**Hand-over after the visit: arm for lathe loading cells**

The customer builds glazed loading cells that lathe makers sell with their machines. They want a six-axis robot arm with a double gripper, which brings a raw billet to the chuck, takes out the finished part and puts the billet in on the same visit. They need 400 arms a year. It is a middle-priced product: cost counts, but a stopped lathe costs them more.

**Work**
- Billet: steel, 80 mm across, 130 mm long, 5.1 kg. Finished part: 68 mm where it is held, up to 3 kg. Both can be in the hand at once, and both are oily.
- Payload at the flange: 12 kg, hand included.
- Wrist centre to reach 1.2 m from the foot's axis, at any height from the foot's underside to 0.9 m above it.
- Swing about the foot: 300° in all. A quarter turn with the billet in 1.5 s.
- Repeatability: ±0.1 mm at the flange.

**Fitting in**
- Four M16 anchors on a 270 mm square.
- Tool flange to ISO 9409-1-40-4-M6.
- The cell's crane and frame allow 180 kg.
- Our control cabinet supplies 200 V three-phase and 24 V; the cell supplies air at 6 bar. Everything plugs in at the foot.

**Duty and safety**
- Two shifts, five years, in coolant splash, oil mist and fine steel chips.
- If power fails, the arm must not sink.
- If one of the three large axes runs away, the arm itself must stop it before its cables tear.

**Our means**
We are a usual robot maker: turning, milling, grinding, gear cutting, sheet metal, welding, painting and assembly in house. Suppliers offer castings of every kind, forgings, extrusions, mouldings, heat treatment, and catalogue drives, bearings and pneumatics.

---

**What hangs on the flange**

1. *Payload.* I estimate the hand at 3.7 kg. With billet and part it carries 3.7 + 5.1 + 3 = 11.8 kg of the 12, so the first hand must be weighed. The billet is held by its end, so its centre lies 209 mm from the flange axis. That offset loads the wrist more than the weight does.

**Reaching the corners of the cell**

2. *Link lengths.* The shoulder is 150 mm out and 450 mm up. Both height limits are then 450 mm from its level, and the far point is √(1050² + 450²) = 1,142 mm away. The forearm runs 640 mm forward from a 200 mm offset, which is 670 mm from elbow to wrist centre. A 450 mm upper arm gives 1,120 mm and falls short. With 600 mm the arm spans 1,270 mm, so the elbow is still bent at the limit.

3. *Upper arm on one side.* A fork would hold the elbow from both sides, but the J2 motor reaches 190 mm out on the other side, and a second cheek would have to pass outside it. One hollow arm is enough. Its waist is 128 x 78 mm with 8 mm walls, and J2's peak of 1,900 N m bends it with about 23 MPa; the fatigue strength of sand-cast A356-T6 is about 60. The elbow and all beyond it, about 51 kg, hang 139 mm beside its middle. That twists it by 69 N m, or 0.5 MPa.

**Keeping the middle of the joints free**

4. *J1.* A motor on the axis would be simplest, but the 29.5 mm harness must go there, since outside it would wrap round the foot. So the motor stands beside the axis and drives a hollow cycloidal reducer through gears of 24 and 84 teeth. A steel sleeve with a 40 mm bore carries the harness.

5. *J5 and J6.* Motors at the elbow with nested shafts would fill the bore of J4, which the tool line needs. Motors in the wrist would put 2.3 kg at the end of the arm. I put both across the forearm, each with a toothed belt under a side cover. J6 continues through a bevel pair, so bending J5 turns J6 slightly and the controller must correct it.

6. *Twist.* The wrist leads must now pass J4, which turns ±200°. They lie free for at least 730 mm, in a greased loop behind the elbow and along the J4 axis: 200 / 0.73 = 274° a metre. I specify cable for 360°. In the base 950 mm lie free, so J1 gives 170 / 0.95 = 179° a metre.

**Torque at each axis**

Needs are static at full stretch, with estimated link masses; J1 is for 4 rad/s². What each drive gives is motor torque x ratio x efficiency, or the reducer's rating if that is less.

| Axis | Needs, N m | Gives, N m | Drive |
|---|---|---|---|
| J1 | 290 (72 kg m² x 4) | 490 | 2 kW, 115.5:1 |
| J2 | 540, of which load 12 x 9.81 x 1.39 = 164 | 740 | 2 kW, 121:1 |
| J3 | 180, of which load 93 | 265 | 1 kW, 105:1 |
| J4 | 16 | 53 | 400 W, 60:1 |
| J5 | 16 | 34 | 200 W, 80:1 |
| J6 | 12, of which billet 10.5 | 16 | 200 W, 50:1 |

7. *Reducers.* J1 to J3 are cycloidal, for their shock capacity and built-in main bearings. J4 to J6 are strain wave units, which are short and light. J6 has the least in hand, so quick turns draw on its 34 N m peak.

**Holding an oily billet**

8. *Jaws.* Each gripper closes with 1,000 N. Through 120° vees that presses the billet with 1,150 N in all. Sharp hardened teeth (friction 0.3) hold 1,150 x 0.3 / 50 N = 6.9 g along it. Oiled and blunt (0.1) they hold 2.3 g. A pull of 2 g would leave little in hand with worn teeth, and a flung billet can hurt someone. So the controller keeps the whole pull along the billet, with its weight and J6's turning, to 2.3 / 2 = 1.15 g. Carried level, the billet leaves all of that to the hand's motion. Hanging, its weight takes 1 g, so the hand lifts it with 0.15 g at most. J6 keeps to 150° a second with a billet, which pulls with 0.15 g; 360° would pull with 0.84 g, or 1.8 g with the weight. Lift and turn must not come together, and half a turn of J6 takes at least 180 / 150 = 1.2 s. The part, in plain 130° vees, holds to 1,100 x 0.1 / 29.4 = 3.7 g oiled.

9. *Air and signals.* The valves sit on the elbow. The tool line runs along the J6 axis to a rotary union, so J6 doesn't twist it.

**Coolant, runaways and power cuts**

10. *Seals.* Hoods cover the J2 and J3 motors. A 110 mm lip seal guards J4, and a 70 mm one each side of the wrist. Each lip runs on hard, ground metal, never on the aluminium.

11. *Stops.* J1 to J3 meet pressed-in steel pins 1 to 2° past their ranges. J2's peak puts about 19 kN on the pin: 19 kN x 48 mm / 1,534 mm³ = 595 MPa. With up to 540 N m from the arm's weight on top it is 764 MPa, and 42CrMo4 at 30 HRC yields at about 750, so the 25 mm neck must grow. A full-speed overrun bends the pin, which is then replaced; whether casting and cables stand that has to be worked out.

12. *Brakes.* Every motor has a spring-applied one.

**How the pieces are made at 400 a year**

- Links, hoods and covers: sand-cast A356. Dies would not pay at this volume, and milling hollow links from solid wastes most of the block. Outer faces have 1.5° of draft or more, most faces to be milled carry 3 mm or more of stock, and hood walls are 4 mm. The foundry treats the five links to T6.
- Base: ductile iron. It doesn't move, and iron is over twice as stiff.
- J1 gears: the wheel is hobbed from tempered 42CrMo4; the pinion is case-hardened 16MnCr5.
- Shafts, sleeves, neck and seal tracks: turned, and ground where a seal or bearing runs.
- Motor plates, caps, lids and brackets: laser-cut sheet.
- Gripper adapter and fingers: milled.
- Bought: motors, reducers, bevel gears, belts, bearings, seals, grippers, valves, union, connectors.

**Order of assembly**

1. Press the cable sleeve into the base. Build the turret with its J1 reducer and centre gear on the bench, and lower it over the sleeve.
2. Fit the J1 motor with its pinion, then the J2 reducer and motor.
3. Hang the upper arm on J2. Build the elbow with J3 and J4 on the bench and bolt it on.
4. Add neck, nose, forearm and wrist, then the wrist motors and belts.
5. Lay in the finished harness. Slit glands and two-piece conduit close round it. Grip the wrist leads with J4 at 0, untwisted.
6. Close the covers, fit valves and hand, and zero each encoder with its gauge.

For service, the wrist belts lie behind twelve screws a side, and the J1 motor's plugs under a lid.

**Check against the brief**

- Payload 12 kg: met on static torque at all six axes.
- Grip on oily work: met by calculation while the controller sets the pull; the billet holds to 2.3 g, and twice the pull is 2 x 1.15 = 2.3 g. To be tested at that limit, and in emergency stops, where the brakes set the pull. Work that pull out first: over 2.3 g, the gripper must be stronger.
- Reach 1.2 m: met; 1.34 m at both height limits.
- Swing 300°: met, 340°.
- Quarter turn in 1.5 s: met by calculation, 1.27 s at 4 rad/s² and 120° a second, with the billet at 1 g and carried level, so that its weight doesn't add to the pull along it.
- Repeatability ±0.1 mm: to be tested. The J1 gears alone allow 0.18 / 84 / 33 x 1,510 = 0.10 mm of total play at full stretch; the reducers' lost motion must be added.
- Mass 180 kg: met, 155 kg estimated.
- Anchors, flange, supplies at the foot: met; four M16 on 270 mm, four M6 on 40 mm, one connector box.
- No sinking without power: brakes fitted; holding to be tested.
- Runaway: met at the drives' peak on J1 and J3, with under 19 kN on the pin; J2 needs its thicker neck; the full-speed overrun is to be tested.
- Coolant and chips, five years of cable life: to be tested.
- Five years of two shifts on reducers, bearings and belts: not shown; their life is to be calculated from the duty.
- Cost: not costed.

Still open: the 26 mm union is smaller than those usually sold with four air ways and six contacts, so its maker must confirm it or the adapter must grow. A trade-off I accept: the shoulder conduit stands out behind the hood, because it can't bend tighter than about 104 mm radius.

design.py (build123d, millimetres) builds the pieces and their assembly, and ends with product, the parts list, where each made piece names the folder of its shop programs. Part 1 of 5:

FILE: design.py
import math
from collections import namedtuple
from contextlib import contextmanager
from functools import cache

from build123d import *


# Each link has its own frame: x forward, y to the side of the motor hoods, z up.
# An outline is a list of corners (u, v, radius), anticlockwise; a negative radius is a hollow curve.
X, Y, Z = Vector(1, 0, 0), Vector(0, 1, 0), Vector(0, 0, 1)

# ---- Axes
SHOULDER_X, SHOULDER_Z = 150, 450  # foot of the robot
ARM_LENGTH, ELBOW_OFFSET, FOREARM_LENGTH, WRIST_LENGTH = 600, 200, 640, 90
POSE = {"J1": 0, "J2": -12, "J3": 44, "J4": 54, "J5": -51, "J6": -39}
RANGE = {"J1": (-170, 170), "J2": (-100, 155), "J3": (-160, 86), "J4": (-200, 200), "J5": (-135, 135), "J6": (-360, 360)}

# ---- Shop sizes
DRAFT, STOCK, HOOD_WALL = 1.5, 3, 4
PLAY, PRESS, LEAD = 0.04, 0.02, 0.5  # pilots are this much under, press seats over; lead-in chamfer
LIP, LIP_INSET, LIP_PLAY = 14, 4.8, 0.2  # spigot that carries a motor hood
SPOT_D, SPOT_DEPTH = 11, 1.5  # spot faces under the screws of a motor hood
PITCH = {3: 0.5, 4: 0.7, 5: 0.8, 6: 1, 8: 1.25, 10: 1.5, 12: 1.5, 16: 1.5, 32: 1.5}
CLEAR = {3: 3.4, 4: 4.5, 5: 5.5, 6: 6.6, 8: 9, 10: 11, 16: 18}
HEAD = {3: 5.5, 4: 7, 5: 8.5, 6: 10, 8: 13, 10: 16}  # ISO 4762
SOCKET = {3: 2.5, 4: 3, 5: 4, 6: 5, 8: 6, 10: 8}
SINK = {3: 6.5, 4: 8, 5: 10, 6: 11, 8: 15, 10: 18}
WASHER = {6: (6.4, 12, 1.6), 8: (8.4, 16, 1.6), 10: (10.5, 20, 2)}  # ISO 7089
PIN, PIN_OVER, PIN_PLAY = {3: 8, 4: 10, 5: 16, 6: 16, 8: 24, 10: 30}, 0.01, 0.02  # ISO 8734 lengths, of which half is pressed in
PIN_SEAT = {d: round(d - (0.02 if d > 5 else 0.01), 2) for d in PIN}  # reamed to N7 or P7
# A pilot centres each joint and its screws carry the torque; one diamond pin clocks it, whose narrow lands let the two holes differ by 0.13 in radius
PIN_UNDER, PIN_LAND, PIN_NOSE = 0.04, 0.2, 0.3  # head under size; land and tapered nose as shares of the diameter
SHIM = 0.5  # chosen on assembly from 0.2 to 0.8
SEAL_LEAD = 20  # degrees of the cone over which a lip goes onto its track; every track is hardened and plunge ground

# ---- Harness. Power leads have three phases, earth and a brake pair: 1.5 mm2 in 11, 0.75 mm2 in 8, 0.5 mm2 in 6.5
POWER_D, ENCODER_D = {1: 11, 2: 11, 3: 8, 4: 6.5, 5: 6.5, 6: 6.5}, {1: 6, 2: 6, 3: 5, 4: 5, 5: 5, 6: 5}
LEAD_D = {**{f"power {k}": d for k, d in POWER_D.items()}, **{f"encoder {k}": d for k, d in ENCODER_D.items()}, "signals": 5, "air 1": 4, "air 2": 4, "earth": 3.5, "tool line": 10, "conduit": 34.5}
CONDUIT_D, GLAND = LEAD_D["conduit"], 32  # two-piece corrugated conduit NW 29, whose bore of 29 its leads fill to 43%; the largest plug, 27 over its corners, passes a gland's hole
FITTING_D, FITTING_BORE, FITTING_SOCKET = 41, 26, (8, 24)
# Where each lead lies in the bundle of 22 that goes through the conduit, and in that of 29.5 which the clip in the base squeezes
BUNDLE_D = 22
IN_CONDUIT = {"power 3": (-6.4, -2.6), "power 4": (0.9, -3.6), "power 5": (1.8, 7.5), "power 6": (7.3, -2.3), "encoder 3": (-4, 7.4), "encoder 4": (6.9, 4.9), "encoder 5": (-2.8, -7.9),
              "encoder 6": (2.9, 1.8), "signals": (-7.5, 3.9), "air 1": (1.6, -8.8), "air 2": (-2.4, 2.4), "earth": (4.9, -6.9)}
IN_CLIP = {"power 1": (-5, 7.8), "power 2": (6, 7.1), "power 3": (-9.2, -5.5), "power 4": (3.5, -10.9), "power 5": (0.8, 0), "power 6": (10.2, -5.2), "encoder 1": (-11.5, 2.2), "encoder 2": (11.7, 0.8),
           "encoder 3": (-2.8, -4.5), "encoder 4": (6.5, -0.9), "encoder 5": (-5.6, -10.9), "encoder 6": (3.4, -5.1), "signals": (-5.4, -0.2), "air 1": (-1.4, -12.7), "air 2": (-1.2, -8.7), "earth": (8.4, -9.9)}
# Where each lead lies in the slit rubber of a gland or seal
GLAND_WAYS = {f"{kind} {k}": (u, 0) for kind, u in (("power", 3.5), ("encoder", -6)) for k in (1, 2)}
DECK_BUNDLE, DECK_CONDUIT = (-1, -7), (-2, -10)
DECK_WAYS = {"power 1": (-6, 12.5), "power 2": (6, 12.5), "encoder 1": (-14.5, 7.5), "encoder 2": (14.5, 7.5)}
REAR_WAYS = {"tool line": (7, -1), "power 3": (-1, 8), "encoder 3": (-3, 0), "signals": (0, -9), "air 1": (-10, 2), "air 2": (-9, -5)}
HOOD_WAYS = {"power 3": (-4, 0), "encoder 3": (2.5, 5), "air 1": (6, 0), "air 2": (2.5, -5)}
REAR_HOLE, HOOD_HOLE = 32, 22  # the J3 plugs are 18 over their corners
# A slit rubber bush grips the leads on each side of J4, so that neither twist nor pull reaches a motor's plug
ROLL_WAYS = {"tool line": (6, 0), "power 5": (-7, -3.5), "encoder 5": (-7, 3.5), "power 6": (-1, 8.5), "encoder 6": (-1, -8.5)}
GRIP_LENGTH, ELBOW_GRIP_D, FOREARM_GRIP_D = 15, 31, 46  # free sizes: their bores squeeze them onto the leads
TOOL_LINE_WAY = 13  # the tool line turns freely in the forearm's bush, and twists as far as its gland

# ---- Bought drives
Motor = namedtuple("Motor", "square corner pilot boss pcd screw flange case brake encoder shaft reach")
MOTOR_2000 = Motor(130, 22, 110, 6, 145, 8, 12, 100, 40, 30, 22, 47)
MOTOR_1000 = Motor(80, 10, 70, 3, 90, 6, 8, 80, 32, 23, 19, 35)
MOTOR_400 = Motor(60, 7, 50, 3, 70, 4, 6, 72, 28, 20, 14, 30)
MOTOR_200 = Motor(60, 7, 50, 3, 70, 4, 6, 46, 22, 16, 8, 18)
MOTOR_SEALS = {MOTOR_2000: (26, 40, 7), MOTOR_1000: (23, 35, 7)}  # DIN 3760 A in the face of each motor that shuts a grease room, lip to the grease
Cycloid = namedtuple("Cycloid", "od flange pcd screw count body depth out out_pcd out_screw out_count bore zero pin")  # zero, pin: angles of the pin holes in case and output
REDUCER_1 = Cycloid(222, 22, 204, 8, 12, 184, 45, 150, 120, 10, 9, 66, 180, 80)
REDUCER_2 = Cycloid(208, 22, 190, 8, 16, 170, 50, 144, 110, 10, 12, 38, 90, 60)
REDUCER_3 = Cycloid(160, 22, 146, 6, 12, 130, 35, 110, 70, 8, 10, 34, 240, 72)
OUT_PROUD, PILOT = 5, 3  # output beyond the case, and how deep it sits in its link
BASE_RING, ARM_RING, MOTOR_CORD = 80, 45, {MOTOR_2000: 2, MOTOR_1000: 1.5}  # O-rings that shut the grease rooms at outputs and motors
Wave = namedtuple("Wave", "od flange pcd screw count body depth out out_z out_pcd out_screw out_count zero pin")
REDUCER_4 = Wave(142, 11, 130, 5, 12, 115, 32, 97, 25, 76, 6, 6, 90, 60)
REDUCER_5 = Wave(88, 5, 80, 3, 8, 70, 16, 52, -20, 33, 4, 6, 0, 0)
REDUCER_6 = Wave(72, 16, 64, 3, 8, 56, 19, 48, 18, 37, 4, 6, 270, 20)
# The wheel of J1 is hobbed from bar that is already tempered to 30 HRC and sees no heat after; at the drive's peak its flanks bear 540 of 700 MPa. Only the pinion is case-hardened.
# Each is cut 0.09 thin, so the mesh closes at 0.25 of radial error; the fits give 0.09, the pinion's quench 0.03 and the seats 0.03 at most
GEAR_MODULE, PINION_TEETH, WHEEL_TEETH, WHEEL_WIDTH, BACKLASH = 2, 24, 84, 16, 0.09  # 0.2 minutes of arc at J1
WHEEL_BORE, WHEEL_PCD, WHEEL_GAP = 60, 76, 5
PINION_HUB, PINION_WIDTH, SHAFT_SHOULDER, KEY, KEY_HIGH = 36, 19, 10, 6, 2.8  # DIN 6885 key
BELT_PITCH, BELT_WIDTH, BELT_LAND, PULLEY_WIDTH = 3, 9, 0.38, 12  # HTD 3M
WRIST_PULLEY, ROLL_PULLEYS, ROLL_SCREW = 30, (60, 72), -11
BELT_TEETH = {"J4": 115, "J5": 223, "J6": 300}
BEVEL_TEETH, BEVEL_TOE, BEVEL_BACK, BEVEL_SCREW, BEVEL_LASH = 32, 12.5, 25, 21, 0.08  # module 1, measured from the apex
SMALL_SHAFT, HOLLOW_SHAFT, FLAT = 8, 19, 0.5
BEVEL_HUB, BEVEL_SEAT = {SMALL_SHAFT: 20, HOLLOW_SHAFT: 28}, BEVEL_BACK + SHIM
# Keys carry the torque of J4 to J6, with 50 MPa in the hub at a wrist motor's peak of 1.9 N m; the set screws only take up their play and keep the hubs in place
Key = namedtuple("Key", "width length seat way")  # DIN 6885 A; depths in shaft and hub
KEYS, HUB_BOSS = {SMALL_SHAFT: Key(3, 10, 1.8, 1.4), MOTOR_400.shaft: Key(5, 16, 3, 2.3)}, 11.8
MOTOR_KEY, BEVEL_KEY = {MOTOR_200: 12, MOTOR_400: 19}, 19  # middles of the keys along their shafts
SERRATION_TEETH, SERRATION_HIGH = 36, 0.5  # stands on the hollow input of J6, whose wall is too thin for a key

# ---- Hard stops of J1 to J3, 1 to 2 degrees beyond each range. A drive's peak (19 kN on J2) loads the pin's neck with 595 MPa, under the yield of 42CrMo4 at 30 HRC.
STOP_D, STOP_SOCKET, STOP_FREE, STOP_BOSS = 40, 72, 66, 40
STOP_NECK, STOP_CONE = 25, (36, 8)
BUSH_BORE, BUSH_D, BUSH_LENGTH = 24, 30, 20

# ---- Base
FOOT, FOOT_THICK, ANCHORS = 320, 22, 270  # four M16 anchors
FOOT_PINS, FOOT_EYES = (120, 290), (196, 288)  # for 8 mm locating pins, and for four DIN 580 M10 lifting eyes
BASE_ROOF, BASE_TOP, BASE_CEILING, BASE_BACK = 122, 130, 104, -165
BASE_BELL = [(0, 0, 135), (-155, 96, 15), (-155, -96, 15)]
BASE_ROOM = [(0, 0, 123), (-138, 84, 15), (-138, -84, 15)]
BASE_CLAMPS = (40, -40, 160, -160)  # angles of the holes that hold the base while its foot is milled
SLEEVE_D, SLEEVE_BORE, SLEEVE_COLLAR, SLEEVE_TOP = 45, 40, 49, 236
EDGE_BORE, EDGE_SEAT, EDGE_DEPTH = 39, 41, 6  # nylon bushes keep the leads off the sleeve's edges
TURRET_SEAL, SLEEVE_TIP, SLEEVE_TRACK = (SLEEVE_D, 62, 8), 42.5, (220, 230)  # DIN 3760
STOP_R, LUG_X, LUG_WIDTH, LUG_TOP = 155, (-164, -116), 19, 144
ZERO_1, ZERO_1_PIN = (-70, -108), 8
DRAIN, DRAIN_Z, DRAIN_R = 12, 107, 32  # the grease leaves each cycloidal reducer on the side away from its nipple
CLIP_AT, CLIP_TURN = (-118, -54, 50), -25  # where the harness is clamped
CLIP_D, CLIP_BAND, CLIP_LINER, CLIP_SCREW, CLIP_END = 28, (15, 1), 1.8, 24, 31.5  # DIN 3016
CLIP_AXIS = CLIP_D / 2 + CLIP_LINER + CLIP_BAND[1]
BASE_WINDOW = (156, 60)
FLOOR_D, FLOOR_THICK, FLOOR_SINK, FLOOR_PCD, FLOOR_SCREWS = 274, 3, 3.5, 260, (40, -40, 105, -105)  # smooth plate under the coil of the harness
BOX, BOX_SHEET, BOX_Z, BOX_SCREWS = (200, 108, 92), 2, 58, (176, 76)
HAN, HAN_SCREWS, HAN_CUT, HAN_PITCH, HAN_INSERT = (113, 43, 29), (103, 32), (82, 35), 46, 14  # size 16 B bulkhead housings
POWER_PINS, SIGNAL_PINS = [(-22, 4, 11, 2, 3), (16, 2.5, 7, 5, 4)], [(0, 1.6, 7, 10, 4)]  # middle, diameter, pitch, columns, rows
HATCH, HATCH_Z, PANEL, PANEL_SCREWS = (134, 40), 32, (164, 58), (150, 40)
CELL_D, CELL_LENGTH, CELL_FOOT = 26, 50, 7  # IEC size C
CLINCH_HOLE, EARTH, BOX_EARTH, PANEL_EARTH = 5.4, (30, 39), (72, -38), (60, -10)
BOARD, BOARD_X, BOARD_SCREWS, STANDOFF, AIR_INLETS = (36, 60, 1.6), -75, (28, 52), 8, [(78, 14), (78, -10)]
BOARD_PLUGS = [(-6, -17), (6, -17), (0, 18)]  # two cells, and the output

# ---- Turret
TURRET_SEAT = BASE_TOP - PILOT + OUT_PROUD + REDUCER_1.flange
DRUM_R, DECK, DECK_THICK, GEAR_ROOM = 118, 250, 24, 70
DECK_RIM, DECK_SEAL, DECK_SEAL_DEPTH, EAR_Z = DECK + 5, 46, 15, 192
DECK_HEAD, DECK_HEAD_HIGH, DECK_FLANGE, DECK_BAND = (-1, -4.5, 26), 16, 3, (9, 0.7)  # a hose clamp draws the seal's head onto conduit and leads
MOTOR_1_X = -GEAR_MODULE * (PINION_TEETH + WHEEL_TEETH) / 2
PEDESTAL = [(46, 200, 12), (96, 180, 16), (200, 385, 24), (52, 415, 18)]
PEDESTAL_Y = (-60, 30)
PEDESTAL_POCKET = [(60, 268, 12), (128, 268, 12), (175, 360, 12), (62, 380, 12)]
STOP_POCKETS = [[(57, 256, 8), (100, 255, 7), (56, 268, 7)], [(148, 286, 8), (158, 310, 8)]]  # keep the walls round the stops even
CASE_Y = -68  # seats of the shoulder and elbow reducers
MOTOR_2_Y, MOTOR_2_TURN = 20, 34
SHOULDER_STOPS, STOP_BACK = [(-50, -146), (-103, -114)], CASE_Y + STOP_SOCKET + 9
COVER_1, COVER_1_STEP, COVER_1_HIGH, COVER_1_SCREWS, COVER_FLANGE = 154, 36, 186, (56, 170), 6
COVER_1_ROOF, COVER_1_HATCH, COVER_1_LID = 8, 116, 138  # the motor is plugged through the hatch, with the cover screwed down

# ---- Shoulder hood: (y, outline, blend, share of the wall that lies along y)
SHOULDER_SEAM = 70
SHOULDER_PLUG = (0, -39)
SHOULDER_MOUTH = [(100, -16, 12), (0, 0, 102), (-100, -35, 18), (8, -140, 18)]
SHOULDER_ROWS = [(193, [(93, -18, 12), (0, -4, 90), (-95, -35, 18), (7, -134, 18)], 8, 0),
                 (224, [(80, -61, 12), (2, -10, 76), (-88, -33, 18), (4, -130, 18)], 4, 0),
                 (234, [(78, -62, 12), (3, -13, 69), (-83, -29, 17), (-1, -126, 17)], 4, 0.7),
                 (242, [(74, -63, 10), (22, 20, 18), (-72, -19, 12), (-17, -112, 12)], 0, 1)]

# ---- Upper arm
ARM_OUTLINE = [(0, 0, 100), (961, 400, -900), (0, ARM_LENGTH, 70), (-408, 240, -350)]
ARM_INNER, ARM_OUTER, ARM_WALL, ARM_EDGE, ARM_DRAFT = -100, -178, 8, 18, 3
ARM_MID = (ARM_INNER + ARM_OUTER) / 2
ARM_FACE = CASE_Y - REDUCER_2.flange - OUT_PROUD + PILOT
ARM_BOLT_SEAT = -113
Hub = namedtuple("Hub", "z reducer pad opening cap")
HUBS = [Hub(0, REDUCER_2, 172, 132, 156), Hub(ARM_LENGTH, REDUCER_3, 124, 88, 112)]
CAP_THICK, CAP_SINK, CAP_RIM = 4, 2, 6
ARM_PLUGS, PLUG_D = [225, 360, 495], 22
ARM_BOSS, ARM_GLAND, ARM_TAB = (13, 170), (-28, 166), (80, 98, 2, 22)
STOP_PADS, ARM_EARTH = [(98, 115, 30), (-85, 124, 30), (77, 542, 30), (-77, 542, 38)], (30, 0)  # the walls are 20 thick or more where they meet the stops

# ---- Elbow
ELBOW_SEAM, ELBOW_STEP, ELBOW_END = 88, 131, 174
ELBOW_MOUTH = [(90, -50, 10), (84, 52, 10), (22, 88, 12), (-20, 78, 12), (-62, 45, 12), (-54, -46, 14)]
ELBOW_POCKET = [(78, -38, 10), (72, 46, 10), (19, 77, 10), (-16, 68, 10), (-52, 40, 10), (-46, -38, 10)]
ELBOW_TOWER = [(38, -39, 10), (36, 68, 10), (-16, 68, 14), (-52, 40, 14), (-46, -35, 14)]
ELBOW_CHEEK = [(0, 0, 84), (100, 78, 22), (-12, 84, 16)]
HEAD_FRONT, HEAD_BACK, HEAD_R = 30, -40, 90
HEAD_OUTLINE = [(0, ELBOW_OFFSET, HEAD_R), (-69, 113, 26), (0, 99, 16), (65, 103, 16)]  # the harness goes through the far corner
ENTRY_AT, ENTRY_TURN, ENTRY_SEAT, ENTRY_DEPTH = (22, -77, 121), 20, (43, 36), 25
PASSAGE, PASSAGE_D, PASSAGE_DEPTH, GRIP_SINK = (-71, 120), 30, 46, 4
MOTOR_3_Y, ELBOW_STOP, SADDLE = 14, (61, 80), 60
NOSE = [(89, 0), (88, 10), (81, 37), (59, 86)]  # (radius, distance from the head)
NOSE_PCD, NOSE_SEAT, NOSE_BORE = 163, 14, 107
NOSE_PINS, NOSE_SEAL_AT, ZERO_4, ZERO_4_PIN = 55, 54, 78, 5
ZERO_4_SEAT, ZERO_4_SPOT = 60.5, (8, 4)  # spot face on which the zero hole starts: its radius from the axis, width and depth
REAR_MOUTH = [(0, ELBOW_OFFSET, 76), (-69, 113, 24), (52, 104, 15)]
REAR_STRAIGHT = -95
REAR_ROWS = [(-150, [(0, 152, 60), (-44, 107, 15), (48, 107, 15)], 12, 0.5),
             (-180, [(0, 142, 56), (-43, 108, 15), (46, 108, 15)], 6, 0.6),
             (-186, [(0, 140, 46), (-41, 110, 8), (44, 110, 8)], 0, 1)]
REAR_SCREWS = [(-83, 212), (75, 116), (-59, 259), (59, 259)]
VALVE_Y, VALVE_SHEET, VALVE_LIP = 93, 3, 24
VALVE_PLATE = [(-4, 122), (-4, 268), (-50, 276), (-122, 262), (-122, 185), (-74, 135)]
VALVE_SCREWS = [(-18, 186), (-18, 214)]
VALVES, IO_BOX = [(-38, 220), (-78, 220)], (-106, 226)
LINE_COUPLING = (-58, 266)
AIR_OUTLETS = [(33, 38), (33, 4)]
AIR_TIES, TIE = [(-34, 208, 48, (-2, -1, 9)), (-43, 187, 88, (-1, -3, 3)), (-52, 156, 106, (-1, -4, 2))], (2.5, 1)  # where the two air loops are tied together, and their way there
TIED_D = LEAD_D["air 1"] - 0.3  # a tube as the tie squeezes it

# ---- Forearm
NECK_D, NECK_BORE, NECK_END, NECK_SPIGOT, NECK_PCD, NECK_GRIP = 105, 36, 140, 44, 58, 60
NECK_SPIGOT_LENGTH = 6
NECK_SEAL, NECK_PIN_PCD = (110, 130, 8), 88  # its lip passes clear over the neck and the zero hole
TRACK_BORE, TRACK_AT, TRACK_WIDTH, TRACK_CONE = 102, 51, 18, 6  # ring on which that seal runs, measured from the head
NECK_START = HEAD_FRONT + REDUCER_4.out_z
SIDE_Y, COVER_Y, FORK_Y, FORK_X, BAY_X = 48, 69, 38, 460, 172
CHEEK_R, COVER_RAMP = {1: 51, -1: 45}, 36
FOREARM_WAIST = [(240, 27, 30), (470, 17, 40)]
FOREARM_BAY = [(183, 34, 8), (240, 27, 24), (441, 41, 10)]
WEB, WEB_POST, WEB_END, WINDOW = 8, (274, 296), 392, 35  # shear web, with a window for each motor
COVER_SCREWS, COVER_SEAT = [(192, 44), (266, 50), (326, 50), (386, 50), (455, 48), (575, 34)], 8
COVER_PLUG, COVER_THREADS, SMALL_PLUG = (618, -31), [(560, 8), (560, -8)], 11
PLATE, PLATE_THICK, PLATE_SCREWS = (68, 90), 4, (40, 78)
SLIDE_IN, SLIDE_OUT = 6, 2  # a motor slid in gives 12 of belt, of which 10 lift it over a flange
ROLL_PLATE, ROLL_PLATE_SCREWS = (62, 112), (28, 100)
# The J4 motor's plate reaches up over the large pulley as a shield, which keeps the cable loop off pulley and belt; a rod guides the belt through its two sight holes
SHIELD_D, SHIELD_HOLE, SHIELD_SIGHT, SHIELD_SIGHT_AT = 136, 37, 10, (-28, 32)  # the sight holes are measured from the J4 axis
BAR, BAR_X = (8, 90, 8), 52  # belt tensioner
SLEEVE_4 = (28, 34, 46, 3, 104)  # bore, outside, collar, collar length, length
SLEEVE_4_FLARE = (31.5, 5)  # across and deep: the sleeve stands through the shield, and the leads bend into it over this cone

# ---- Wrist
WRIST_R, WRIST_Y, WRIST_NOSE, WRIST_FACE = 44, 36, 37, 60
WRIST_ROOM, WRIST_WEB, INPUT_NECK = 41, 19, 34
SLEEVE_6 = (12, 15, 34, 8, 129)  # bore, outside, flange, flange length, length
SLEEVE_6_MOUTH, SLEEVE_6_PCD, SLEEVE_6_GRIP = 22, 25, 3  # two screws in the flange hold the sleeve against the drag of the rotary union
TRUNNION_D, TRUNNION_SEAT, TRUNNION_PCD, JACK_PCD = 60, 29, 48, 34
CHEEK_BEARING, SHAFT_BEARING = (55, 72, 9), (8, 19, 6)  # 6811 and 698
WRIST_SEAL, WRIST_CONE = (REDUCER_5.body, 78, 5), 3  # one in each side of the wrist, lip outward, on the reducer's case and on the bearing cup
WRIST_SEAL_Y = WRIST_Y - WRIST_SEAL[2] - LEAD
CUP_D, CUP_BORE, CUP_RIM, CUP_FLOOR = 76, 63, (79, 1.5), FORK_Y - 0.4
CUP_OVER = 0.05  # the bearing's seat is ground this much over size, and closes to H7 when the cup is pressed into the cheek
ZERO_5, ZERO_5_Y = 70, (41.5, 22)  # angle and places of two blind holes, in cheek and wrist, that a gauge with two pins enters at 0 degrees only
RETAINER = (16, 59, 2.5)
PULLEY_Y = SIDE_Y + 2
FLANGE_D, FLANGE_PCD, FLANGE_RECESS, DOWEL = 50, 40, 25, 6  # ISO 9409-1-40-4-M6
FLANGE_THICK, FLANGE_SPIGOT, FLANGE_BORE = WRIST_LENGTH - WRIST_FACE - REDUCER_6.out_z, 20, 16
OUTPUT_ANGLES = {REDUCER_5: range(45, 360, 45), REDUCER_6: [a + b for a in (90, 180, 270) for b in (-16, 16)]}

# ---- Double gripper
ADAPTER_X, ADAPTER_Y, ADAPTER_Z = (-10, 38), 37, (-60, 32)
GRIPPER, GRIPPER_X, GRIPPER_SCREWS = (72, 44, 44), 14, (36, 32)
STROKE = (-1, 3)  # of each jaw from where it meets the work, which it does before its own stop
JAW_X, JAW_SCREWS, JAW_PROUD = (6, 34), [13, 26], 2
BILLET_D, BILLET_LENGTH, PART_D = 80, 130, 68
Finger = namedtuple("Finger", "end stem width base inner outer high work grip vee")
BILLET_FINGER, PART_FINGER = Finger(64, 26, 50, 22, 33, 54, 68, BILLET_D, 30, 120), Finger(46, 32, 32, 12, 29, 46, 44, PART_D, 30, 130)  # the tips are long enough that the work can't pivot out
FINGER_HEEL, VEE_CUTTER, VEE_RELIEF = 10, 16, 10
TOOTH_PITCH, TOOTH_STOCK, TOOTH_RELIEF = 4, 0.3, 6  # the flanks are milled proud, so that the grooves meet in crests without a land
GUARD, GUARD_AT, GUARD_BAR, GUARD_SCREWS = (80, 96, 6), (18, -4), 10, [-3, 13]
AIR_Y, AIR_BORE, AIR_WAYS = 28, 3, [(23, 24), (12, 24), (23, -24), (23, -48)]  # drillings across the adapter, and the x and z of each
AIR_PORTS = [(24, 80), (0, 124), (-24, 180), (-48, 180)]  # z and turn of their throttles; a plugged drilling leads the second round the union
COUPLING_SCREWS, COUPLING_X, COUPLING_HIGH = [(8, -40), (8, 16)], (-2, 30), 16
# The tool line ends in the stem of a rotary union on the J6 axis; two dogs in the wrist's sleeve keep the stem still while the housing turns with the adapter
UNION_D, UNION_HEAD, UNION_EARS, UNION_STEM, UNION_DOG = 26, (30, 16), (39, 3), 14, 4
UNION_WAYS = [(3, -3.5, -7), (3, -3.5, 7), (3, 3.5, -7), (3, 3.5, 7), (4, 0, 0)]  # four tubes and a six-core lead to the coupling: diameter, and place in the row


# ======== Places and outlines

def at(x, y, z, way=Z):
    """A place whose own z points along way."""
    return Location(Plane((x, y, z), x_dir=Y if abs(way.X) > 0.9 else X, z_dir=way))


def way_of(place):
    return Plane(place).z_dir


def lift(places, by):
    return [place * Pos(0, 0, by) for place in places]


def over(place):
    return place * Rot(180, 0, 0)


def circle_of(place, pcd, count, start=0):
    return [place * Rot(0, 0, start + 360 * k / count) * Pos(pcd / 2, 0) for k in range(count)]


def corners_of(place, size):
    return [place * Pos(u * size[0] / 2, v * size[1] / 2) for u, v in ((1, 1), (-1, 1), (-1, -1), (1, -1))]


def oblong(width, height, r, x=0, y=0):
    return [(x + u * (width / 2 - r), y + v * (height / 2 - r), r) for u, v in ((1, -1), (1, 1), (-1, 1), (-1, -1))]


def between(x0, x1, y0, y1, r):
    return oblong(x1 - x0, y1 - y0, r, (x0 + x1) / 2, (y0 + y1) / 2)


def grown(corners, by):
    return [(x, y, r + by) for x, y, r in corners]


def flipped(corners):
    return [(x, -y, r) for x, y, r in reversed(corners)]


def lean(length, angle=DRAFT):
    return abs(length) * math.tan(math.radians(angle))


def polar(r, angle):
    return Vector(r * math.cos(angle), r * math.sin(angle))


def arcs_of(corners):
    """Start, middle and end of each corner's arc; straight tangents run between them."""
    normals = [math.atan2(b[1] - a[1], b[0] - a[0]) - math.acos((a[2] - b[2]) / math.dist(a[:2], b[:2])) for a, b in zip(corners, corners[1:] + corners[:1])]
    arcs = []
    for k, (x, y, r) in enumerate(corners):
        sweep = (normals[k] - normals[k - 1]) % math.copysign(math.tau, r)
        arcs.append([Vector(x, y) + polar(r, normals[k - 1] + sweep * t) for t in (0, 0.5, 1)])
    return arcs


def outline(corners):
    if len(corners) == 1:
        return Wire.make_circle(corners[0][2], Plane((*corners[0][:2], 0)))
    arcs = arcs_of(corners)
    return Wire([edge for a, b in zip(arcs, arcs[1:] + arcs[:1]) for edge in (Edge.make_three_point_arc(*a), Edge.make_line(a[2], b[0]))])


def sheet(corners):
    return Face(outline(corners))


def section(axis, station, corners):
    """An outline across an axis: in y, z for "x"; in x, z for "y"; in x, y for "z"."""
    return {"x": Plane.YZ.offset(station), "y": Plane.XZ.offset(-station), "z": Plane.XY.offset(station)}[axis] * outline(corners)


def prism(axis, corners, start, end):
    return Solid.extrude(Face(section(axis, start, corners)), {"x": X, "y": Y, "z": Z}[axis] * (end - start))


def drafted(axis, corners, start, end, edge=0, draft=DRAFT):
    """A body that narrows from start to end, where its edge is rounded."""
    with BuildPart() as body:
        add(Solid.make_loft([section(axis, start, corners), section(axis, end, grown(corners, -lean(end - start, draft)))], ruled=True))
        if edge:
            fillet([e for e in body.edges() if abs(tuple(e @ 0.5)["xyz".index(axis)] - end) < 1e-4], edge)
    return body.part


def parted(corners, low, high, edge=0, mid=0, draft=DRAFT):
    """A body along y, drafted both ways from its parting."""
    return drafted("y", corners, mid, low, edge, draft) + drafted("y", corners, mid, high, edge, draft)


def flowing(axis, rows):
    """A body through rows (station, outline, blend): straight between the rows and blended across each."""
    def toward(a, b):
        span = math.hypot(b[0] - a[0], max(math.dist(p[:2], q[:2]) for p, q in zip(a[1], b[1])))
        t = min(a[2] / span, 0.45)
        return [a[0] + (b[0] - a[0]) * t, *(u + (v - u) * t for p, q in zip(a[1], b[1]) for u, v in zip(p, q))]

    def wire(numbers):
        return section(axis, numbers[0], [tuple(numbers[k:k + 3]) for k in range(1, len(numbers), 3)])

    lofts = [Solid.make_loft([wire(toward(a, b)), wire(toward(b, a))], ruled=True) for a, b in zip(rows, rows[1:])]
    for a, b, c in zip(rows, rows[1:], rows[2:]):
        before, knee, after = toward(b, a), toward((*b[:2], 0), a), toward(b, c)
        lofts.append(Solid.make_loft([wire(before), wire([(u + 2 * v + w) / 4 for u, v, w in zip(before, knee, after)]), wire(after)]))
    sides = [face for part in lofts for face in part.faces() if len(face.edges()) == 4]
    return Solid(Shell(sides + [Face(section(axis, *row[:2])) for row in (rows[0], rows[-1])])).fix()


def core_print(axis, mouth, rim, way):
    """The foot of a hood's core, beyond the rim as cast."""
    return drafted(axis, mouth, rim, rim - way * 25, draft=5)


def hood(axis, mouth, seam, straight, rows):
    """Outside and core of a cast hood: a drafted skirt from the stock at its seam, then the rows."""
    way = math.copysign(1, straight - seam)
    outside = [(seam - way * STOCK, grown(mouth, lean(STOCK)), 0, 0), (straight, grown(mouth, -lean(straight - seam)), 8, rows[0][3]), *rows]
    inside = [(s - way * share * HOOD_WALL, grown(corners, -HOOD_WALL * (0.4 if share == 1 else 1)), blend) for s, corners, blend, share in outside]
    return [flowing(axis, outside), flowing(axis, inside) + core_print(axis, inside[0][1], inside[0][0], way)]


def rim_stock(mouth, seam):
    """Metal that a hood's core leaves inside the rim, to be milled."""
    return prism("y", grown(mouth, 2), seam - STOCK + 0.5, seam + LIP) - drafted("y", grown(mouth, -LIP_INSET - 1.4), seam - STOCK, seam + LIP + 1)


def facet(axis, corners, seam, side, share, along, way=1):
    """A place on one flat of a drafted outline, so far along from its seam; the outline narrows toward way."""
    arcs, plane, pull = arcs_of(corners), {"x": Plane.YZ, "y": Plane.XZ}[axis], {"x": X, "y": Y}[axis]
    a, b = (plane.from_local_coords(p) for p in (arcs[side][2], arcs[(side + 1) % len(arcs)][0]))
    out = (b - a).normalized().cross(plane.z_dir)
    spot = a + (b - a) * share + pull * (seam + way * along) - out * along * lean(1)
    return Location(Plane(spot, x_dir=b - a, z_dir=out + pull * way * lean(1)))


def rod(d, z0, z1):
    return Solid.make_cylinder(d / 2, z1 - z0, Plane((0, 0, z0)))


def half_section(points):
    """The face (radius, z) that is revolved into a round piece."""
    return Face(Wire.make_polygon([(r, 0, z) for r, z in points]))


def hexagon(flats, z=0):
    return Face(Wire.make_polygon([polar(flats / math.sqrt(3), k * math.pi / 3) + Z * z for k in range(6)]))


# ======== Machined features: each cuts the part and is kept in its list of cuts

def remove(shape, places=(Location(),)):
    add([place * shape for place in places], mode=Mode.SUBTRACT)


def note(part, kind, places, **sizes):
    part.cuts = [*getattr(part, "cuts", []), dict(kind=kind, places=places, **sizes)]


def machined(part):
    part.part.cuts = part.cuts
    return part.part


def face_off(part, place, x0, x1, y0, y1, stock=STOCK, cutter=50):
    """A flat: all that stands over the place within the rectangle is taken off."""
    remove(prism("z", between(x0, x1, y0, y1, cutter / 2), 0, stock + 1), [place])
    note(part, "face", [place], box=(x0, x1, y0, y1), stock=stock, cutter=cutter)


def bore(part, place, d, depth, cast=0, lead=LEAD, above=0, fit=False):
    """A round seat with a flat floor; cast is the hole that is there already, above what may stand over its mouth; a fit is H7."""
    mouth = [(d / 2, -lead), (d / 2 + lead, 0)] if lead else [(d / 2, above)]
    remove(Solid.revolve(half_section([(0, -depth), (d / 2, -depth), *mouth, (0, above)]), 360, Axis.Z), [place])
    note(part, "bore", [place], d=d, depth=depth, cast=cast, lead=lead, above=above, fit=fit)


def pocket(part, place, corners, depth, air=0):
    """A milled pocket; air is how far down the casting is open already."""
    remove(prism("z", corners, -depth, 1), [place])
    note(part, "pocket", [place], corners=corners, depth=depth, air=air)


def spigot(part, place, corners, depth, band=16):
    remove(prism("z", grown(corners, band), -depth, 1) - prism("z", corners, -depth, 1), [place])
    note(part, "spigot", [place], corners=corners, depth=depth, cutter=band)


def socket(part, place, corners, depth):
    """The inside of a hood's rim, milled to its spigot."""
    remove(prism("z", corners, -depth, 1), [place])
    note(part, "socket", [place], corners=corners, depth=depth)


def ring_groove(part, place, inside):
    """A face groove that squeezes a 2 mm O-ring by a fifth."""
    remove(rod(inside + 5.4, -1.6, 0) - rod(inside, -1.6, 0), [place])
    note(part, "groove", [place], inside=inside, outside=inside + 5.4, depth=1.6)


def ring_step(part, place, pilot, cord):
    """A step at a pilot's mouth, in which the flange squeezes an O-ring by a fifth."""
    bore(part, place, pilot + 2.6 * cord, 0.8 * cord, cast=pilot, lead=0)


def reamer_drill(d):
    return round(d - (0.2 if d <= 13 else 0.5), 1)


def drill(part, places, d, depth, reamed=False):
    remove(rod(d, -depth, 1) + rod(reamer_drill(d), -depth - 1, 0) if reamed else rod(d, -depth, 1), places)
    note(part, "ream" if reamed else "drill", places, d=d, depth=depth)


def gauge_hole(part, place, d, depth):
    """Reamed in the jig, to the foot of its drilling."""
    remove(rod(d, -depth - 1, 1), [place])
    note(part, "ream", [place], d=d, depth=depth)


def dowel_holes(part, places, d, play=0):
    drill(part, places, d + play if play else PIN_SEAT[d], PIN[d] / 2 + 1, reamed=True)


def key_shape(shaft):
    key = KEYS[shaft]
    return prism("z", [(s * (key.length - key.width) / 2, 0, key.width / 2) for s in (1, -1)], 0, key.width)


def key_seat(part, shaft, z):
    key = KEYS[shaft]
    remove(key_shape(shaft), [key_place(shaft, z)])
    note(part, "slot", [key_place(shaft, z)], width=key.width, length=key.length, depth=key.seat)


def serrate(part, place, lines, depth):
    """Grooves that the point of a 90 degree cutter leaves as it runs along each sloping line."""
    high = depth + 1
    for start, end in lines:
        run = end - start
        flat = Vector(run.X, run.Y)
        side = Z.cross(flat).normalized() * high / math.sqrt(1 - (run.Z / flat.length) ** 2)
        remove(Solid.extrude(Face(Wire.make_polygon([start, start + Z * high + side, start + Z * high - side])), run), [place])
    note(part, "serrate", [place], lines=lines)


def counterbore(part, seats, d, high):
    """A flat seat for a head at each place, open so high above it."""
    remove(rod(d, 0, high + 1), seats)
    note(part, "counterbore", lift(seats, high), d=d, depth=high)


def countersink(part, places, d, depth, head):
    remove(rod(d, -depth, 0) + Solid.make_cone(d / 2, head / 2, (head - d) / 2, Plane((0, 0, (d - head) / 2))), places)
    note(part, "drill", places, d=d, depth=depth, head=head)


def tap(part, places, d, depth, through=False):
    """A metric thread; in a blind hole the core drill goes three pitches deeper."""
    depth, core = depth + 2 * PITCH[d] * through, round(d - PITCH[d] + 0.01, 1)
    remove(rod(d, -depth, 1) + rod(core, -depth - 3 * PITCH[d], 0), places)
    note(part, "tap", places, d=d, depth=depth, core=core)


# ======== Where the units and their screws sit in the links

def belt_span(teeth, pulleys):
    """Distance between the axes of two pulleys under a belt of so many teeth."""
    small, large = (n * BELT_PITCH / math.tau for n in pulleys)
    straight = teeth * BELT_PITCH - math.pi * (small + large)
    return (straight + math.sqrt(straight ** 2 - 8 * (large - small) ** 2)) / 4


def case_holes(unit, place=Location()):
    return circle_of(place, unit.pcd, unit.count, 180 / unit.count)


def at_angles(place, pcd, angles):
    return [place * Rot(0, 0, angle) * Pos(pcd / 2, 0) for angle in angles]


def case_pin(unit, place=Location()):
    return at_angles(place, unit.pcd, [unit.zero + 180])


def zero_hole(unit, place=Location()):
    """Each axis is zeroed by a gauge pin, which passes from one link into the other at 0 degrees only."""
    return at_angles(place, unit.pcd, [unit.zero])


def output_holes(unit, place=Location()):
    if unit in OUTPUT_ANGLES:
        return at_angles(place, unit.out_pcd, OUTPUT_ANGLES[unit])
    return circle_of(place, unit.out_pcd, unit.out_count, 180 / unit.out_count)


def output_pin(unit, place=Location(), hand=-1):
    """On a face that looks at the output; with hand 1, on one that looks the same way."""
    return at_angles(place, unit.out_pcd, [hand * unit.pin])


def neck_pin(place, hand=1):
    return at_angles(place, NECK_PIN_PCD, [hand * REDUCER_4.pin])


def on_drum(r, angle, y):
    """A place on a drafted drum about the y axis, so many degrees below x."""
    return Rot(0, angle, 0) * at(r - lean(y), y, 0, X)


def key_place(shaft, z=0):
    """The floor of a key's seat, a quarter turn from the flat for the set screw."""
    return at(0, shaft / 2 - KEYS[shaft].seat, z, Y) * Rot(0, 0, 90)


def motor_holes(motor, place=Location()):
    return circle_of(place, motor.pcd, 4, 45)


def cover_holes(side):
    return [at(x, side * SIDE_Y, s * z, Y * side) for x, z in COVER_SCREWS for s in (1, -1)]


def cap_holes(d, place=Location()):
    return circle_of(place, d - 2 * CAP_RIM, 4, 45)


def bar_holes(place=Location()):
    return [place * Pos(0, s * PLATE_SCREWS[1] / 2) for s in (1, -1)]


SHOULDER = Pos(SHOULDER_X, 0, SHOULDER_Z)
SEAT_1, SEAT_2, SEAT_3 = at(0, 0, TURRET_SEAT, -Z), SHOULDER * at(0, CASE_Y, 0, -Y), at(0, CASE_Y, 0, -Y)
SEAT_4, SEAT_5, SEAT_6 = at(HEAD_FRONT, 0, ELBOW_OFFSET, X), at(FOREARM_LENGTH, SIDE_Y - 4, 0, Y), at(WRIST_FACE, 0, 0, X)
PAD_1, PAD_2, PAD_3 = at(MOTOR_1_X, 0, DECK), SHOULDER * at(0, MOTOR_2_Y, 0, Y) * Rot(0, 0, MOTOR_2_TURN), at(0, MOTOR_3_Y, 0, Y)
MOTOR_4_Z = ELBOW_OFFSET - belt_span(BELT_TEETH["J4"], ROLL_PULLEYS)
PAD_4 = at(HEAD_BACK, 0, MOTOR_4_Z, -X) * Rot(0, 0, -90)
MOTOR_X = {side: FOREARM_LENGTH - belt_span(BELT_TEETH[axis], [WRIST_PULLEY] * 2) for side, axis in ((1, "J5"), (-1, "J6"))}
PLATE_SEAT = {side: at(x, side * (SIDE_Y - PLATE_THICK), 0, Y * side) for side, x in MOTOR_X.items()}
BAR_SEAT = {side: at(x + BAR_X, side * (SIDE_Y - BAR[2]), 0, Y * side) for side, x in MOTOR_X.items()}
BOX_SEAT, EAR_SEAT = at(BASE_BACK, 0, BOX_Z, -X) * Rot(0, 0, 180), at(STOP_R, 0, EAR_Z, -Z)
POWER_SEAT, SIGNAL_SEAT = HAN_SEATS = [Pos(0, s * HAN_PITCH / 2) for s in (-1, 1)]
CLIP_EYE = at(*CLIP_AT, -Z) * Rot(0, 0, 90 - CLIP_TURN)
HARNESS_CLIP = CLIP_EYE * Pos(0, 0, -CLIP_AXIS)
CLIP_HOLE, FLOOR_SEAT = HARNESS_CLIP * Pos(CLIP_SCREW, 0), at(0, 0, FLOOR_SINK, -Z)
HATCH_SEAT = at(0, BOX[1] / 2, HATCH_Z, Y)
NIPPLE_1, NIPPLE_2, NIPPLE_3 = at(0, DRUM_R - 1, TURRET_SEAT + 56, Y), SHOULDER * at(0, -12, SHOULDER_MOUTH[1][2] + 0.7), PAD_3 * Pos(51, 0, -5.5)
DRAIN_1, HUB_FLOORS = at(BASE_BELL[0][2] - lean(DRAIN_Z + STOCK), 0, DRAIN_Z, X), [at(0, ARM_BOLT_SEAT, hub.z, -Y) for hub in HUBS]
NIPPLE_5, DRAIN_5 = (at(0, y, 1.5 - WRIST_R, -Z) for y in (-16, 4))
ARM_LUG = HUB_FLOORS[0] * Pos(ARM_EARTH) * Rot(0, 0, -90)
SHOULDER_SCREWS = [Rot(0, turn, 0) * facet("y", SHOULDER_MOUTH, SHOULDER_SEAM, side, share, LIP / 2) for side, share, turn in ((0, 1, -5), (1, 0.3, 0), (2, 0.75, 0), (3, 0.75, 0))]
TURRET_GLAND = SHOULDER * facet("y", SHOULDER_MOUTH, SHOULDER_SEAM, 2, 0.4, -20)
ELBOW_SCREWS = [facet("y", ELBOW_MOUTH, ELBOW_SEAM, side, share, LIP / 2) for side, share in ((0, 0.94), (1, 0.25), (4, 0.5), (5, 0.3))]
ELBOW_GROMMET = facet("y", ELBOW_MOUTH, ELBOW_SEAM, 2, 0.35, 27)
REAR_GROMMET = facet("x", REAR_MOUTH, HEAD_BACK, 2, 0.2, 28, -1)
ELBOW_ENTRY = Pos(ENTRY_AT) * Rot(0, 0, -ENTRY_TURN) * at(0, 0, 0, X)
COVER_1_GLAND = at((COVER_1 - 5) / 2 - lean(164 - COVER_1_STEP), 28, 154, X) * Rot(-DRAFT, 0, 0)
ARM_THREAD, ARM_ENTRY = at(ARM_BOSS[0], ARM_INNER + 4, ARM_BOSS[1], Y), at(ARM_GLAND[0], ARM_INNER, ARM_GLAND[1], Y)
# Holes in the fork's wall let screws and driver through to the neck; one then takes the tool line's gland, the others plugs
FORK_WALL = 9
FORK_HOLES = circle_of(at(FORK_X + 0.8, 0, 0, X), NECK_PCD, 6)
FORK_GLAND = FORK_HOLES.pop(2)
FOREARM_THREADS = [at(x, y, lean(y) - 57, -Z) for x, y in ((306, -16), (306, 32), (388, -16), (388, 32), (425, 22))]  # for the user's fittings, plugged
FOREARM_SMALL_THREADS = [at(x, y, lean(y) - 57, -Z) for x, y in ((256, 22), (256, 38), (278, 22), (278, 38), (468, 42))]
WRIST_THREADS = [Rot(turn, 0, 0) * at(35, 0, -WRIST_NOSE, -Z) for turn in (30, -30)]
NOSE_THREAD, TURRET_THREAD = Rot(0, 0, 72) * at(NOSE[1][0] + 0.2, 0, 8, X), SHOULDER * on_drum(SHOULDER_MOUTH[1][2] + lean(SHOULDER_SEAM), -90, 20)
ADAPTER_THREADS = [at(4, ADAPTER_Y, z, Y) for z in (12, -20)]
COVER_FACE, HOOD_END = at(0, COVER_Y, 0, Y), at(SHOULDER_PLUG[0], SHOULDER_ROWS[-1][0], SHOULDER_PLUG[1], Y)
BELT_WINDOW, *COVER_FITTINGS = (COVER_FACE * Pos(x, -z) for x, z in (COVER_PLUG, *COVER_THREADS))
VALVE_SEAT = at(0, VALVE_Y, 0, Y)
TRUNNION_AT = at(0, 0, 0, -Y)
TRUNNION_HOLES = circle_of(Pos(0, 0, TRUNNION_SEAT), TRUNNION_PCD, 6, 30)
SLEEVE_6_AT, SLEEVE_6_SEATS = at(-WRIST_R, 0, 0, X), circle_of(at(0, 0, SLEEVE_6[3] - SLEEVE_6_GRIP, -Z), SLEEVE_6_PCD, 2)
GRIPPER_SEATS = [at(GRIPPER_X, 0, ADAPTER_Z[0], -Z), at(GRIPPER_X, 0, ADAPTER_Z[1]) * Rot(0, 0, -90)]

THROTTLES = [at(ADAPTER_X[1], AIR_Y, z, X) * Rot(0, 0, turn) for z, turn in AIR_PORTS]
AIR_PLUG, UNION_SEAT = at(AIR_WAYS[1][0], AIR_Y, ADAPTER_Z[1]), at(ADAPTER_X[1], 0, 0, X)
UNION_HOLES = circle_of(Location(), UNION_EARS[0], 2, 90)
COUPLING_SEAT = at(0, -ADAPTER_Y, 0, -Y)
GUARD_HOLES = [at(x, ADAPTER_Y, GUARD_AT[1] - GUARD[1] / 2 + GUARD_BAR / 2 + 1, Y) for x in GUARD_SCREWS]


# ======== Castings: each gives its body as moulded, with machining stock, and its sand cores

def blend(body, radius, where=lambda p: True):
    """Fillets the inside corners of a casting."""
    normals, solid = {}, body.solid()
    for face in body.faces():
        for edge in face.edges():
            normals.setdefault(edge, []).append(face.normal_at(edge @ 0.5))
    fillet([edge for edge, n in normals.items() if where(edge @ 0.5) and (n[0] - n[-1]).length > 0.2 and solid.is_inside(edge @ 0.5 + (n[0] - n[-1]) * 0.1)], radius)


def stop_hollow(x, z):
    """What the pattern leaves open of a stop pin's socket."""
    return drafted("y", [(x, z, STOP_D / 2 - STOCK)], CASE_Y - STOCK - 1, CASE_Y + STOP_SOCKET - 15, 4, 2)


def cast(casting):
    body, *cores = casting
    add(body)
    for core in cores:
        remove(core)


@cache
def base_casting():
    with BuildPart() as body:
        add(drafted("z", oblong(FOOT, FOOT, 25), -STOCK, FOOT_THICK, 4))
        add(drafted("z", BASE_BELL, -STOCK, BASE_ROOF, 9))
        add(drafted("z", [(0, 0, REDUCER_1.out / 2 + 12)], BASE_ROOF - 1, LUG_TOP, draft=10))  # cast level with the lug, to stand on for the first cut
        blend(body, 4)
        add(drafted("z", between(*LUG_X, -LUG_WIDTH / 2, LUG_WIDTH / 2, 4), BASE_ROOF - 6, LUG_TOP, 2))  # lug of the J1 stop
    with BuildPart() as core:
        add(drafted("z", BASE_ROOM, -STOCK, BASE_CEILING, 8, 2) + core_print("z", BASE_ROOM, -STOCK, 1))
        remove(drafted("z", between(DRAIN_R - 8, BASE_BELL[0][2], -11, 11, 6), BASE_CEILING + 1, DRAIN_Z - 12, 3, 5))  # rib round the drain
        boss = [(*tuple((HARNESS_CLIP * Pos(x, 0)).position)[:2], 11) for x in (CLIP_SCREW - 4, 2.5 * CLIP_SCREW)]
        remove(drafted("z", boss, BASE_CEILING + 1, CLIP_HOLE.position.Z - 2, draft=3))
    return [body.part, core.part]


@cache
def make_base():
    with BuildPart() as base:
        cast(base_casting())
        drill(base, at_angles(at(0, 0, LUG_TOP), REDUCER_1.out_pcd, BASE_CLAMPS), CLEAR[6], LUG_TOP - BASE_CEILING + 1)
        face_off(base, at(0, 0, 0, -Z), -200, 190, -175, 175)
        counterbore(base, output_holes(REDUCER_1, at(0, 0, BASE_CEILING + 1, -Z)), SINK[10], 1)
        face_off(base, at(0, 0, BASE_TOP), -100, 100, -95, 95, stock=LUG_TOP - BASE_TOP + 1)
        bore(base, at(0, 0, BASE_TOP), REDUCER_1.out, PILOT)
        floor = at(0, 0, BASE_TOP - PILOT)
        bore(base, floor, 2 * DRAIN_R + 8, PILOT, lead=0)
        bore(base, floor * Pos(0, 0, -PILOT), SLEEVE_D, BASE_TOP - BASE_CEILING - 2 * PILOT + 1, fit=True)
        ring_groove(base, floor, BASE_RING)
        drill(base, output_holes(REDUCER_1, floor), CLEAR[10], BASE_TOP - BASE_CEILING)
        dowel_holes(base, output_pin(REDUCER_1, floor), 10)
        drill(base, [floor * Pos(DRAIN_R, 0, -PILOT)], 6, BASE_TOP - 2 * PILOT - DRAIN_Z)
        tap(base, [DRAIN_1], DRAIN, 12)
        drill(base, [DRAIN_1], DRAIN - PITCH[DRAIN], DRAIN_1.position.X - DRAIN_R + 3.5)
        drill(base, [at(*ZERO_1, BASE_ROOF)], ZERO_1_PIN, 10, reamed=True)
        anchors = corners_of(at(0, 0, FOOT_THICK - 2), (ANCHORS, ANCHORS))
        counterbore(base, anchors, 32, 2)
        drill(base, corners_of(at(0, 0, 0, -Z), (ANCHORS, ANCHORS)), CLEAR[16], FOOT_THICK)
        drill(base, corners_of(at(0, 0, 0, -Z), FOOT_PINS), 8, FOOT_THICK, reamed=True)
        tap(base, corners_of(at(0, 0, 0, -Z), FOOT_EYES), 10, FOOT_THICK, through=True)
        pocket(base, at(0, 0, 0, -Z), between(BASE_ROOM[0][2] - 10, FOOT / 2 + 10, -7, 7, 6.5), 2)  # lets condensate out
        counterbore(base, [CLIP_HOLE], 30, 2)
        tap(base, [CLIP_HOLE], 6, 14)
        bore(base, at(0, 0, 0, -Z), FLOOR_D + 2, FLOOR_SINK, cast=2 * BASE_ROOM[0][2] - 6, lead=0)
        tap(base, at_angles(FLOOR_SEAT, FLOOR_PCD, FLOOR_SCREWS), 4, 9)
        face_off(base, BOX_SEAT, -140, 140, -70, 70, stock=5)
        pocket(base, BOX_SEAT, oblong(*BASE_WINDOW, 12), 18)
        tap(base, corners_of(BOX_SEAT, BOX_SCREWS) + [BOX_SEAT * Pos(EARTH)], 5, 10)
    return machined(base)


@cache
def turret_casting():
    barrel = grown(SHOULDER_MOUTH, lean(SHOULDER_SEAM))
    round_end = [(x / 20, y / 20, (r + 19 * REDUCER_2.od / 2) / 20 - 2) for x, y, r in SHOULDER_MOUTH]
    room = [(80, -3, 14), (0, 0, 90), (-92, -34, 14), (3, -128, 14)]
    top = SHOULDER_SEAM + LIP + STOCK
    with BuildPart() as body:
        Cylinder(DRUM_R, 2 * DECK + 20)
        add(parted(between(-200, 200, TURRET_SEAT - 5.5, DECK - 2, 5), -130, 130), mode=Mode.INTERSECT)
        add(parted(PEDESTAL, *PEDESTAL_Y, 6) - drafted("y", PEDESTAL_POCKET, PEDESTAL_Y[1] + 1, 9, 5, 3))
        add(parted(between(MOTOR_1_X - 84, MOTOR_1_X + 80, DECK - DECK_THICK - 2, DECK + 5, 5), -110, 110) & prism("z", between(MOTOR_1_X - 86, 90, -96, 96, 48), 0, 300))  # motor deck
        add(parted(between(MOTOR_1_X - 40, -60, TURRET_SEAT + 24, DECK - 8, 14), -40, 40, 12))  # pinion housing
        blend(body, 3, lambda p: p.Z < DECK)
        add(parted(between(-40, 44, DECK - 12, DECK_RIM, 3), -34, 34, 2))  # rim round the harness
        add(parted(between(100, STOP_R + STOP_BOSS, EAR_Z - STOCK, EAR_Z + STOP_SOCKET + 10, 8), -STOP_BOSS, STOP_BOSS, 5))  # ear of the stop pin
        add(drafted("y", between(ZERO_1[0] - 14, ZERO_1[0] + 14, TURRET_SEAT - 6, TURRET_SEAT + 28, 7), 0, ZERO_1[1] - 11, 2))  # guide of the zero pin
        add(SHOULDER * (drafted("y", barrel, 0, top) + Solid.make_loft([section("y", 0, barrel), section("y", CASE_Y - STOCK, round_end)], ruled=True)))
        (x0, z0), (x1, z1) = SHOULDER_STOPS  # one block carries both stops and ties them to the barrel
        block = [(x1, z1, STOP_BOSS), (x0, z0, STOP_BOSS), (0.6 * x0, 0.6 * z0, STOP_BOSS), (0.6 * x1, 0.6 * z1, STOP_BOSS)]
        add(SHOULDER * (drafted("y", block, 0, CASE_Y - STOCK) + drafted("y", block, 0, STOP_BACK, 3)))
        for hollow in SHOULDER_STOPS:
            remove(stop_hollow(*hollow), [SHOULDER])
        for hollow in STOP_POCKETS:
            remove(drafted("y", hollow, PEDESTAL_Y[0] - 1, -9, 3, 2))
        remove(drafted("y", room, top + 1, MOTOR_2_Y - 5, 4, 2), [SHOULDER])
        add(PAD_2 * drafted("z", oblong(MOTOR_2000.square, MOTOR_2000.square, 25), -6, STOCK, draft=3))
        remove(drafted("y", [(0, 0, REDUCER_2.body / 2 - STOCK)], CASE_Y - STOCK - 1, -8, 5, 2), [SHOULDER])
    with BuildPart() as core:
        Cylinder(REDUCER_1.body / 2 - STOCK, 2 * DECK)
        add(parted(between(-200, 200, TURRET_SEAT - 60, TURRET_SEAT + GEAR_ROOM - 2, 5), -100, 100), mode=Mode.INTERSECT)
    ear = prism("z", [(STOP_R, 0, STOP_D / 2 - STOCK)], 0, 2 * DECK) & parted(between(0, 200, EAR_Z - STOP_SOCKET, EAR_Z + STOP_SOCKET - STOCK, 5), -30, 30)
    return [body.part, core.part, ear]


def grease_port(part, port, wall, d=6):
    counterbore(part, [port], 14, 1)
    tap(part, [port], d, d + 2)
    drill(part, [port], round(d - PITCH[d] + 0.01, 1), wall)


@cache
def make_turret():
    rim = SHOULDER * at(0, SHOULDER_SEAM + LIP, 0, Y)
    with BuildPart() as turret:
        cast(turret_casting())
        face_off(turret, SEAT_1, -145, 195, -125, 125, stock=6)
        bore(turret, SEAT_1, REDUCER_1.body, GEAR_ROOM - 6, cast=REDUCER_1.body - 2 * STOCK)
        bore(turret, SEAT_1 * Pos(0, 0, 6 - GEAR_ROOM), REDUCER_1.body - 2, 6, lead=0)
        bore(turret, SEAT_1 * Pos(0, 0, -GEAR_ROOM), TURRET_SEAL[1], 8.5, fit=True)
        bore(turret, SEAT_1 * Pos(0, 0, -GEAR_ROOM - 8.5), SLEEVE_D + 4, DECK_RIM - DECK_SEAL_DEPTH - TURRET_SEAT - GEAR_ROOM - 8.5, lead=0)
        bore(turret, at(0, 0, DECK_RIM - DECK_SEAL_DEPTH, -Z), DECK_SEAL, DECK_SEAL_DEPTH + 0.5, lead=0, fit=True)  # cut with the reducer's seat; the motor's seat is measured from it
        tap(turret, case_holes(REDUCER_1, SEAT_1), 8, 20)
        dowel_holes(turret, case_pin(REDUCER_1, SEAT_1), 8)
        drill(turret, [at(*ZERO_1, TURRET_SEAT, -Z)], ZERO_1_PIN, 28, reamed=True)
        bore(turret, EAR_SEAT * Pos(0, 0, STOCK), STOP_D + 8, STOCK, lead=0, above=1)
        bore(turret, EAR_SEAT, STOP_D, STOP_SOCKET, fit=True)
        face_off(turret, PAD_1, -100, 81, -125, 125, stock=5)
        bore(turret, PAD_1, MOTOR_2000.pilot, 7, lead=0)
        ring_step(turret, PAD_1, MOTOR_2000.pilot, MOTOR_CORD[MOTOR_2000])
        bore(turret, PAD_1 * Pos(0, 0, -7), 58, 54, lead=0)
        tap(turret, motor_holes(MOTOR_2000, PAD_1), 8, 16)
        tap(turret, corners_of(PAD_1, COVER_1_SCREWS), 5, 12)
        face_off(turret, SEAT_2, -155, 135, -192, 115)
        bore(turret, SEAT_2, REDUCER_2.body, REDUCER_2.depth + 1, cast=REDUCER_2.body - 12)
        tap(turret, case_holes(REDUCER_2, SEAT_2), 8, 20)
        dowel_holes(turret, case_pin(REDUCER_2, SEAT_2), 8)
        for stop in SHOULDER_STOPS:
            bore(turret, SEAT_2 * Pos(stop), STOP_D, STOP_SOCKET, fit=True)
        face_off(turret, rim, -145, 135, -110, 165)
        spigot(turret, rim, flipped(grown(SHOULDER_MOUTH, -LIP_INSET)), LIP)
        deep = SHOULDER_SEAM + LIP - MOTOR_2_Y
        pocket(turret, PAD_2 * Pos(0, 0, deep), oblong(MOTOR_2000.square + 3, MOTOR_2000.square + 3, 23), deep, air=deep - STOCK)
        bore(turret, PAD_2, MOTOR_2000.pilot, 7, lead=0)
        ring_step(turret, PAD_2, MOTOR_2000.pilot, MOTOR_CORD[MOTOR_2000])
        bore(turret, PAD_2 * Pos(0, 0, -7), 48, MOTOR_2_Y + 2, lead=0)
        tap(turret, motor_holes(MOTOR_2000, PAD_2), 8, 16)
        grease_port(turret, NIPPLE_1, 27)
        grease_port(turret, NIPPLE_2, 26)
        counterbore(turret, lift([TURRET_THREAD], -1), SINK[6], 1)
        tap(turret, lift([TURRET_THREAD], -1), 5, 15, through=True)
        for screw, wall in zip(SHOULDER_SCREWS, (9, 9, 6, 17)):
            tap(turret, lift([SHOULDER * screw], -HOOD_WALL), 5, wall, through=True)
        tap(turret, [TURRET_GLAND], GLAND, 15, through=True)
    return machined(turret)


@cache
def upper_arm_casting():
    with BuildPart() as body:
        add(parted(ARM_OUTLINE, ARM_OUTER, ARM_INNER, ARM_EDGE, ARM_MID, ARM_DRAFT))
        for hub in HUBS:
            add(drafted("y", [(0, hub.z, hub.pad / 2 + 4)], ARM_INNER - 16, ARM_FACE + STOCK, draft=10))
        add(drafted("y", [(*ARM_BOSS, 20)], ARM_INNER - 1, ARM_INNER + 4, 2, 30))
        blend(body, 3)
        add(drafted("y", between(*ARM_TAB, 3), ARM_MID, ARM_INNER + 7, 1))  # tab for the witness mark
    with BuildPart() as core:
        add(parted(grown(ARM_OUTLINE, -ARM_WALL), ARM_OUTER + ARM_WALL, ARM_INNER - ARM_WALL, ARM_EDGE - ARM_WALL, ARM_MID, ARM_DRAFT))
        for pad in STOP_PADS:
            remove(prism("y", [pad], ARM_OUTER, ARM_INNER))
        for hub in HUBS:
            remove(drafted("y", [(0, hub.z, hub.opening / 2 + 12)], ARM_INNER - 4, ARM_BOLT_SEAT - 1, draft=35))
            add(drafted("y", [(0, hub.z, hub.opening / 2 - 2)], ARM_OUTER + 12, ARM_OUTER - 40, draft=3))
            remove(rod(hub.reducer.screw + 10, 0, ARM_INNER - ARM_OUTER), zero_hole(hub.reducer, at(0, ARM_INNER, hub.z, -Y)))  # column that guides the zero pin
    return [body.part, core.part]
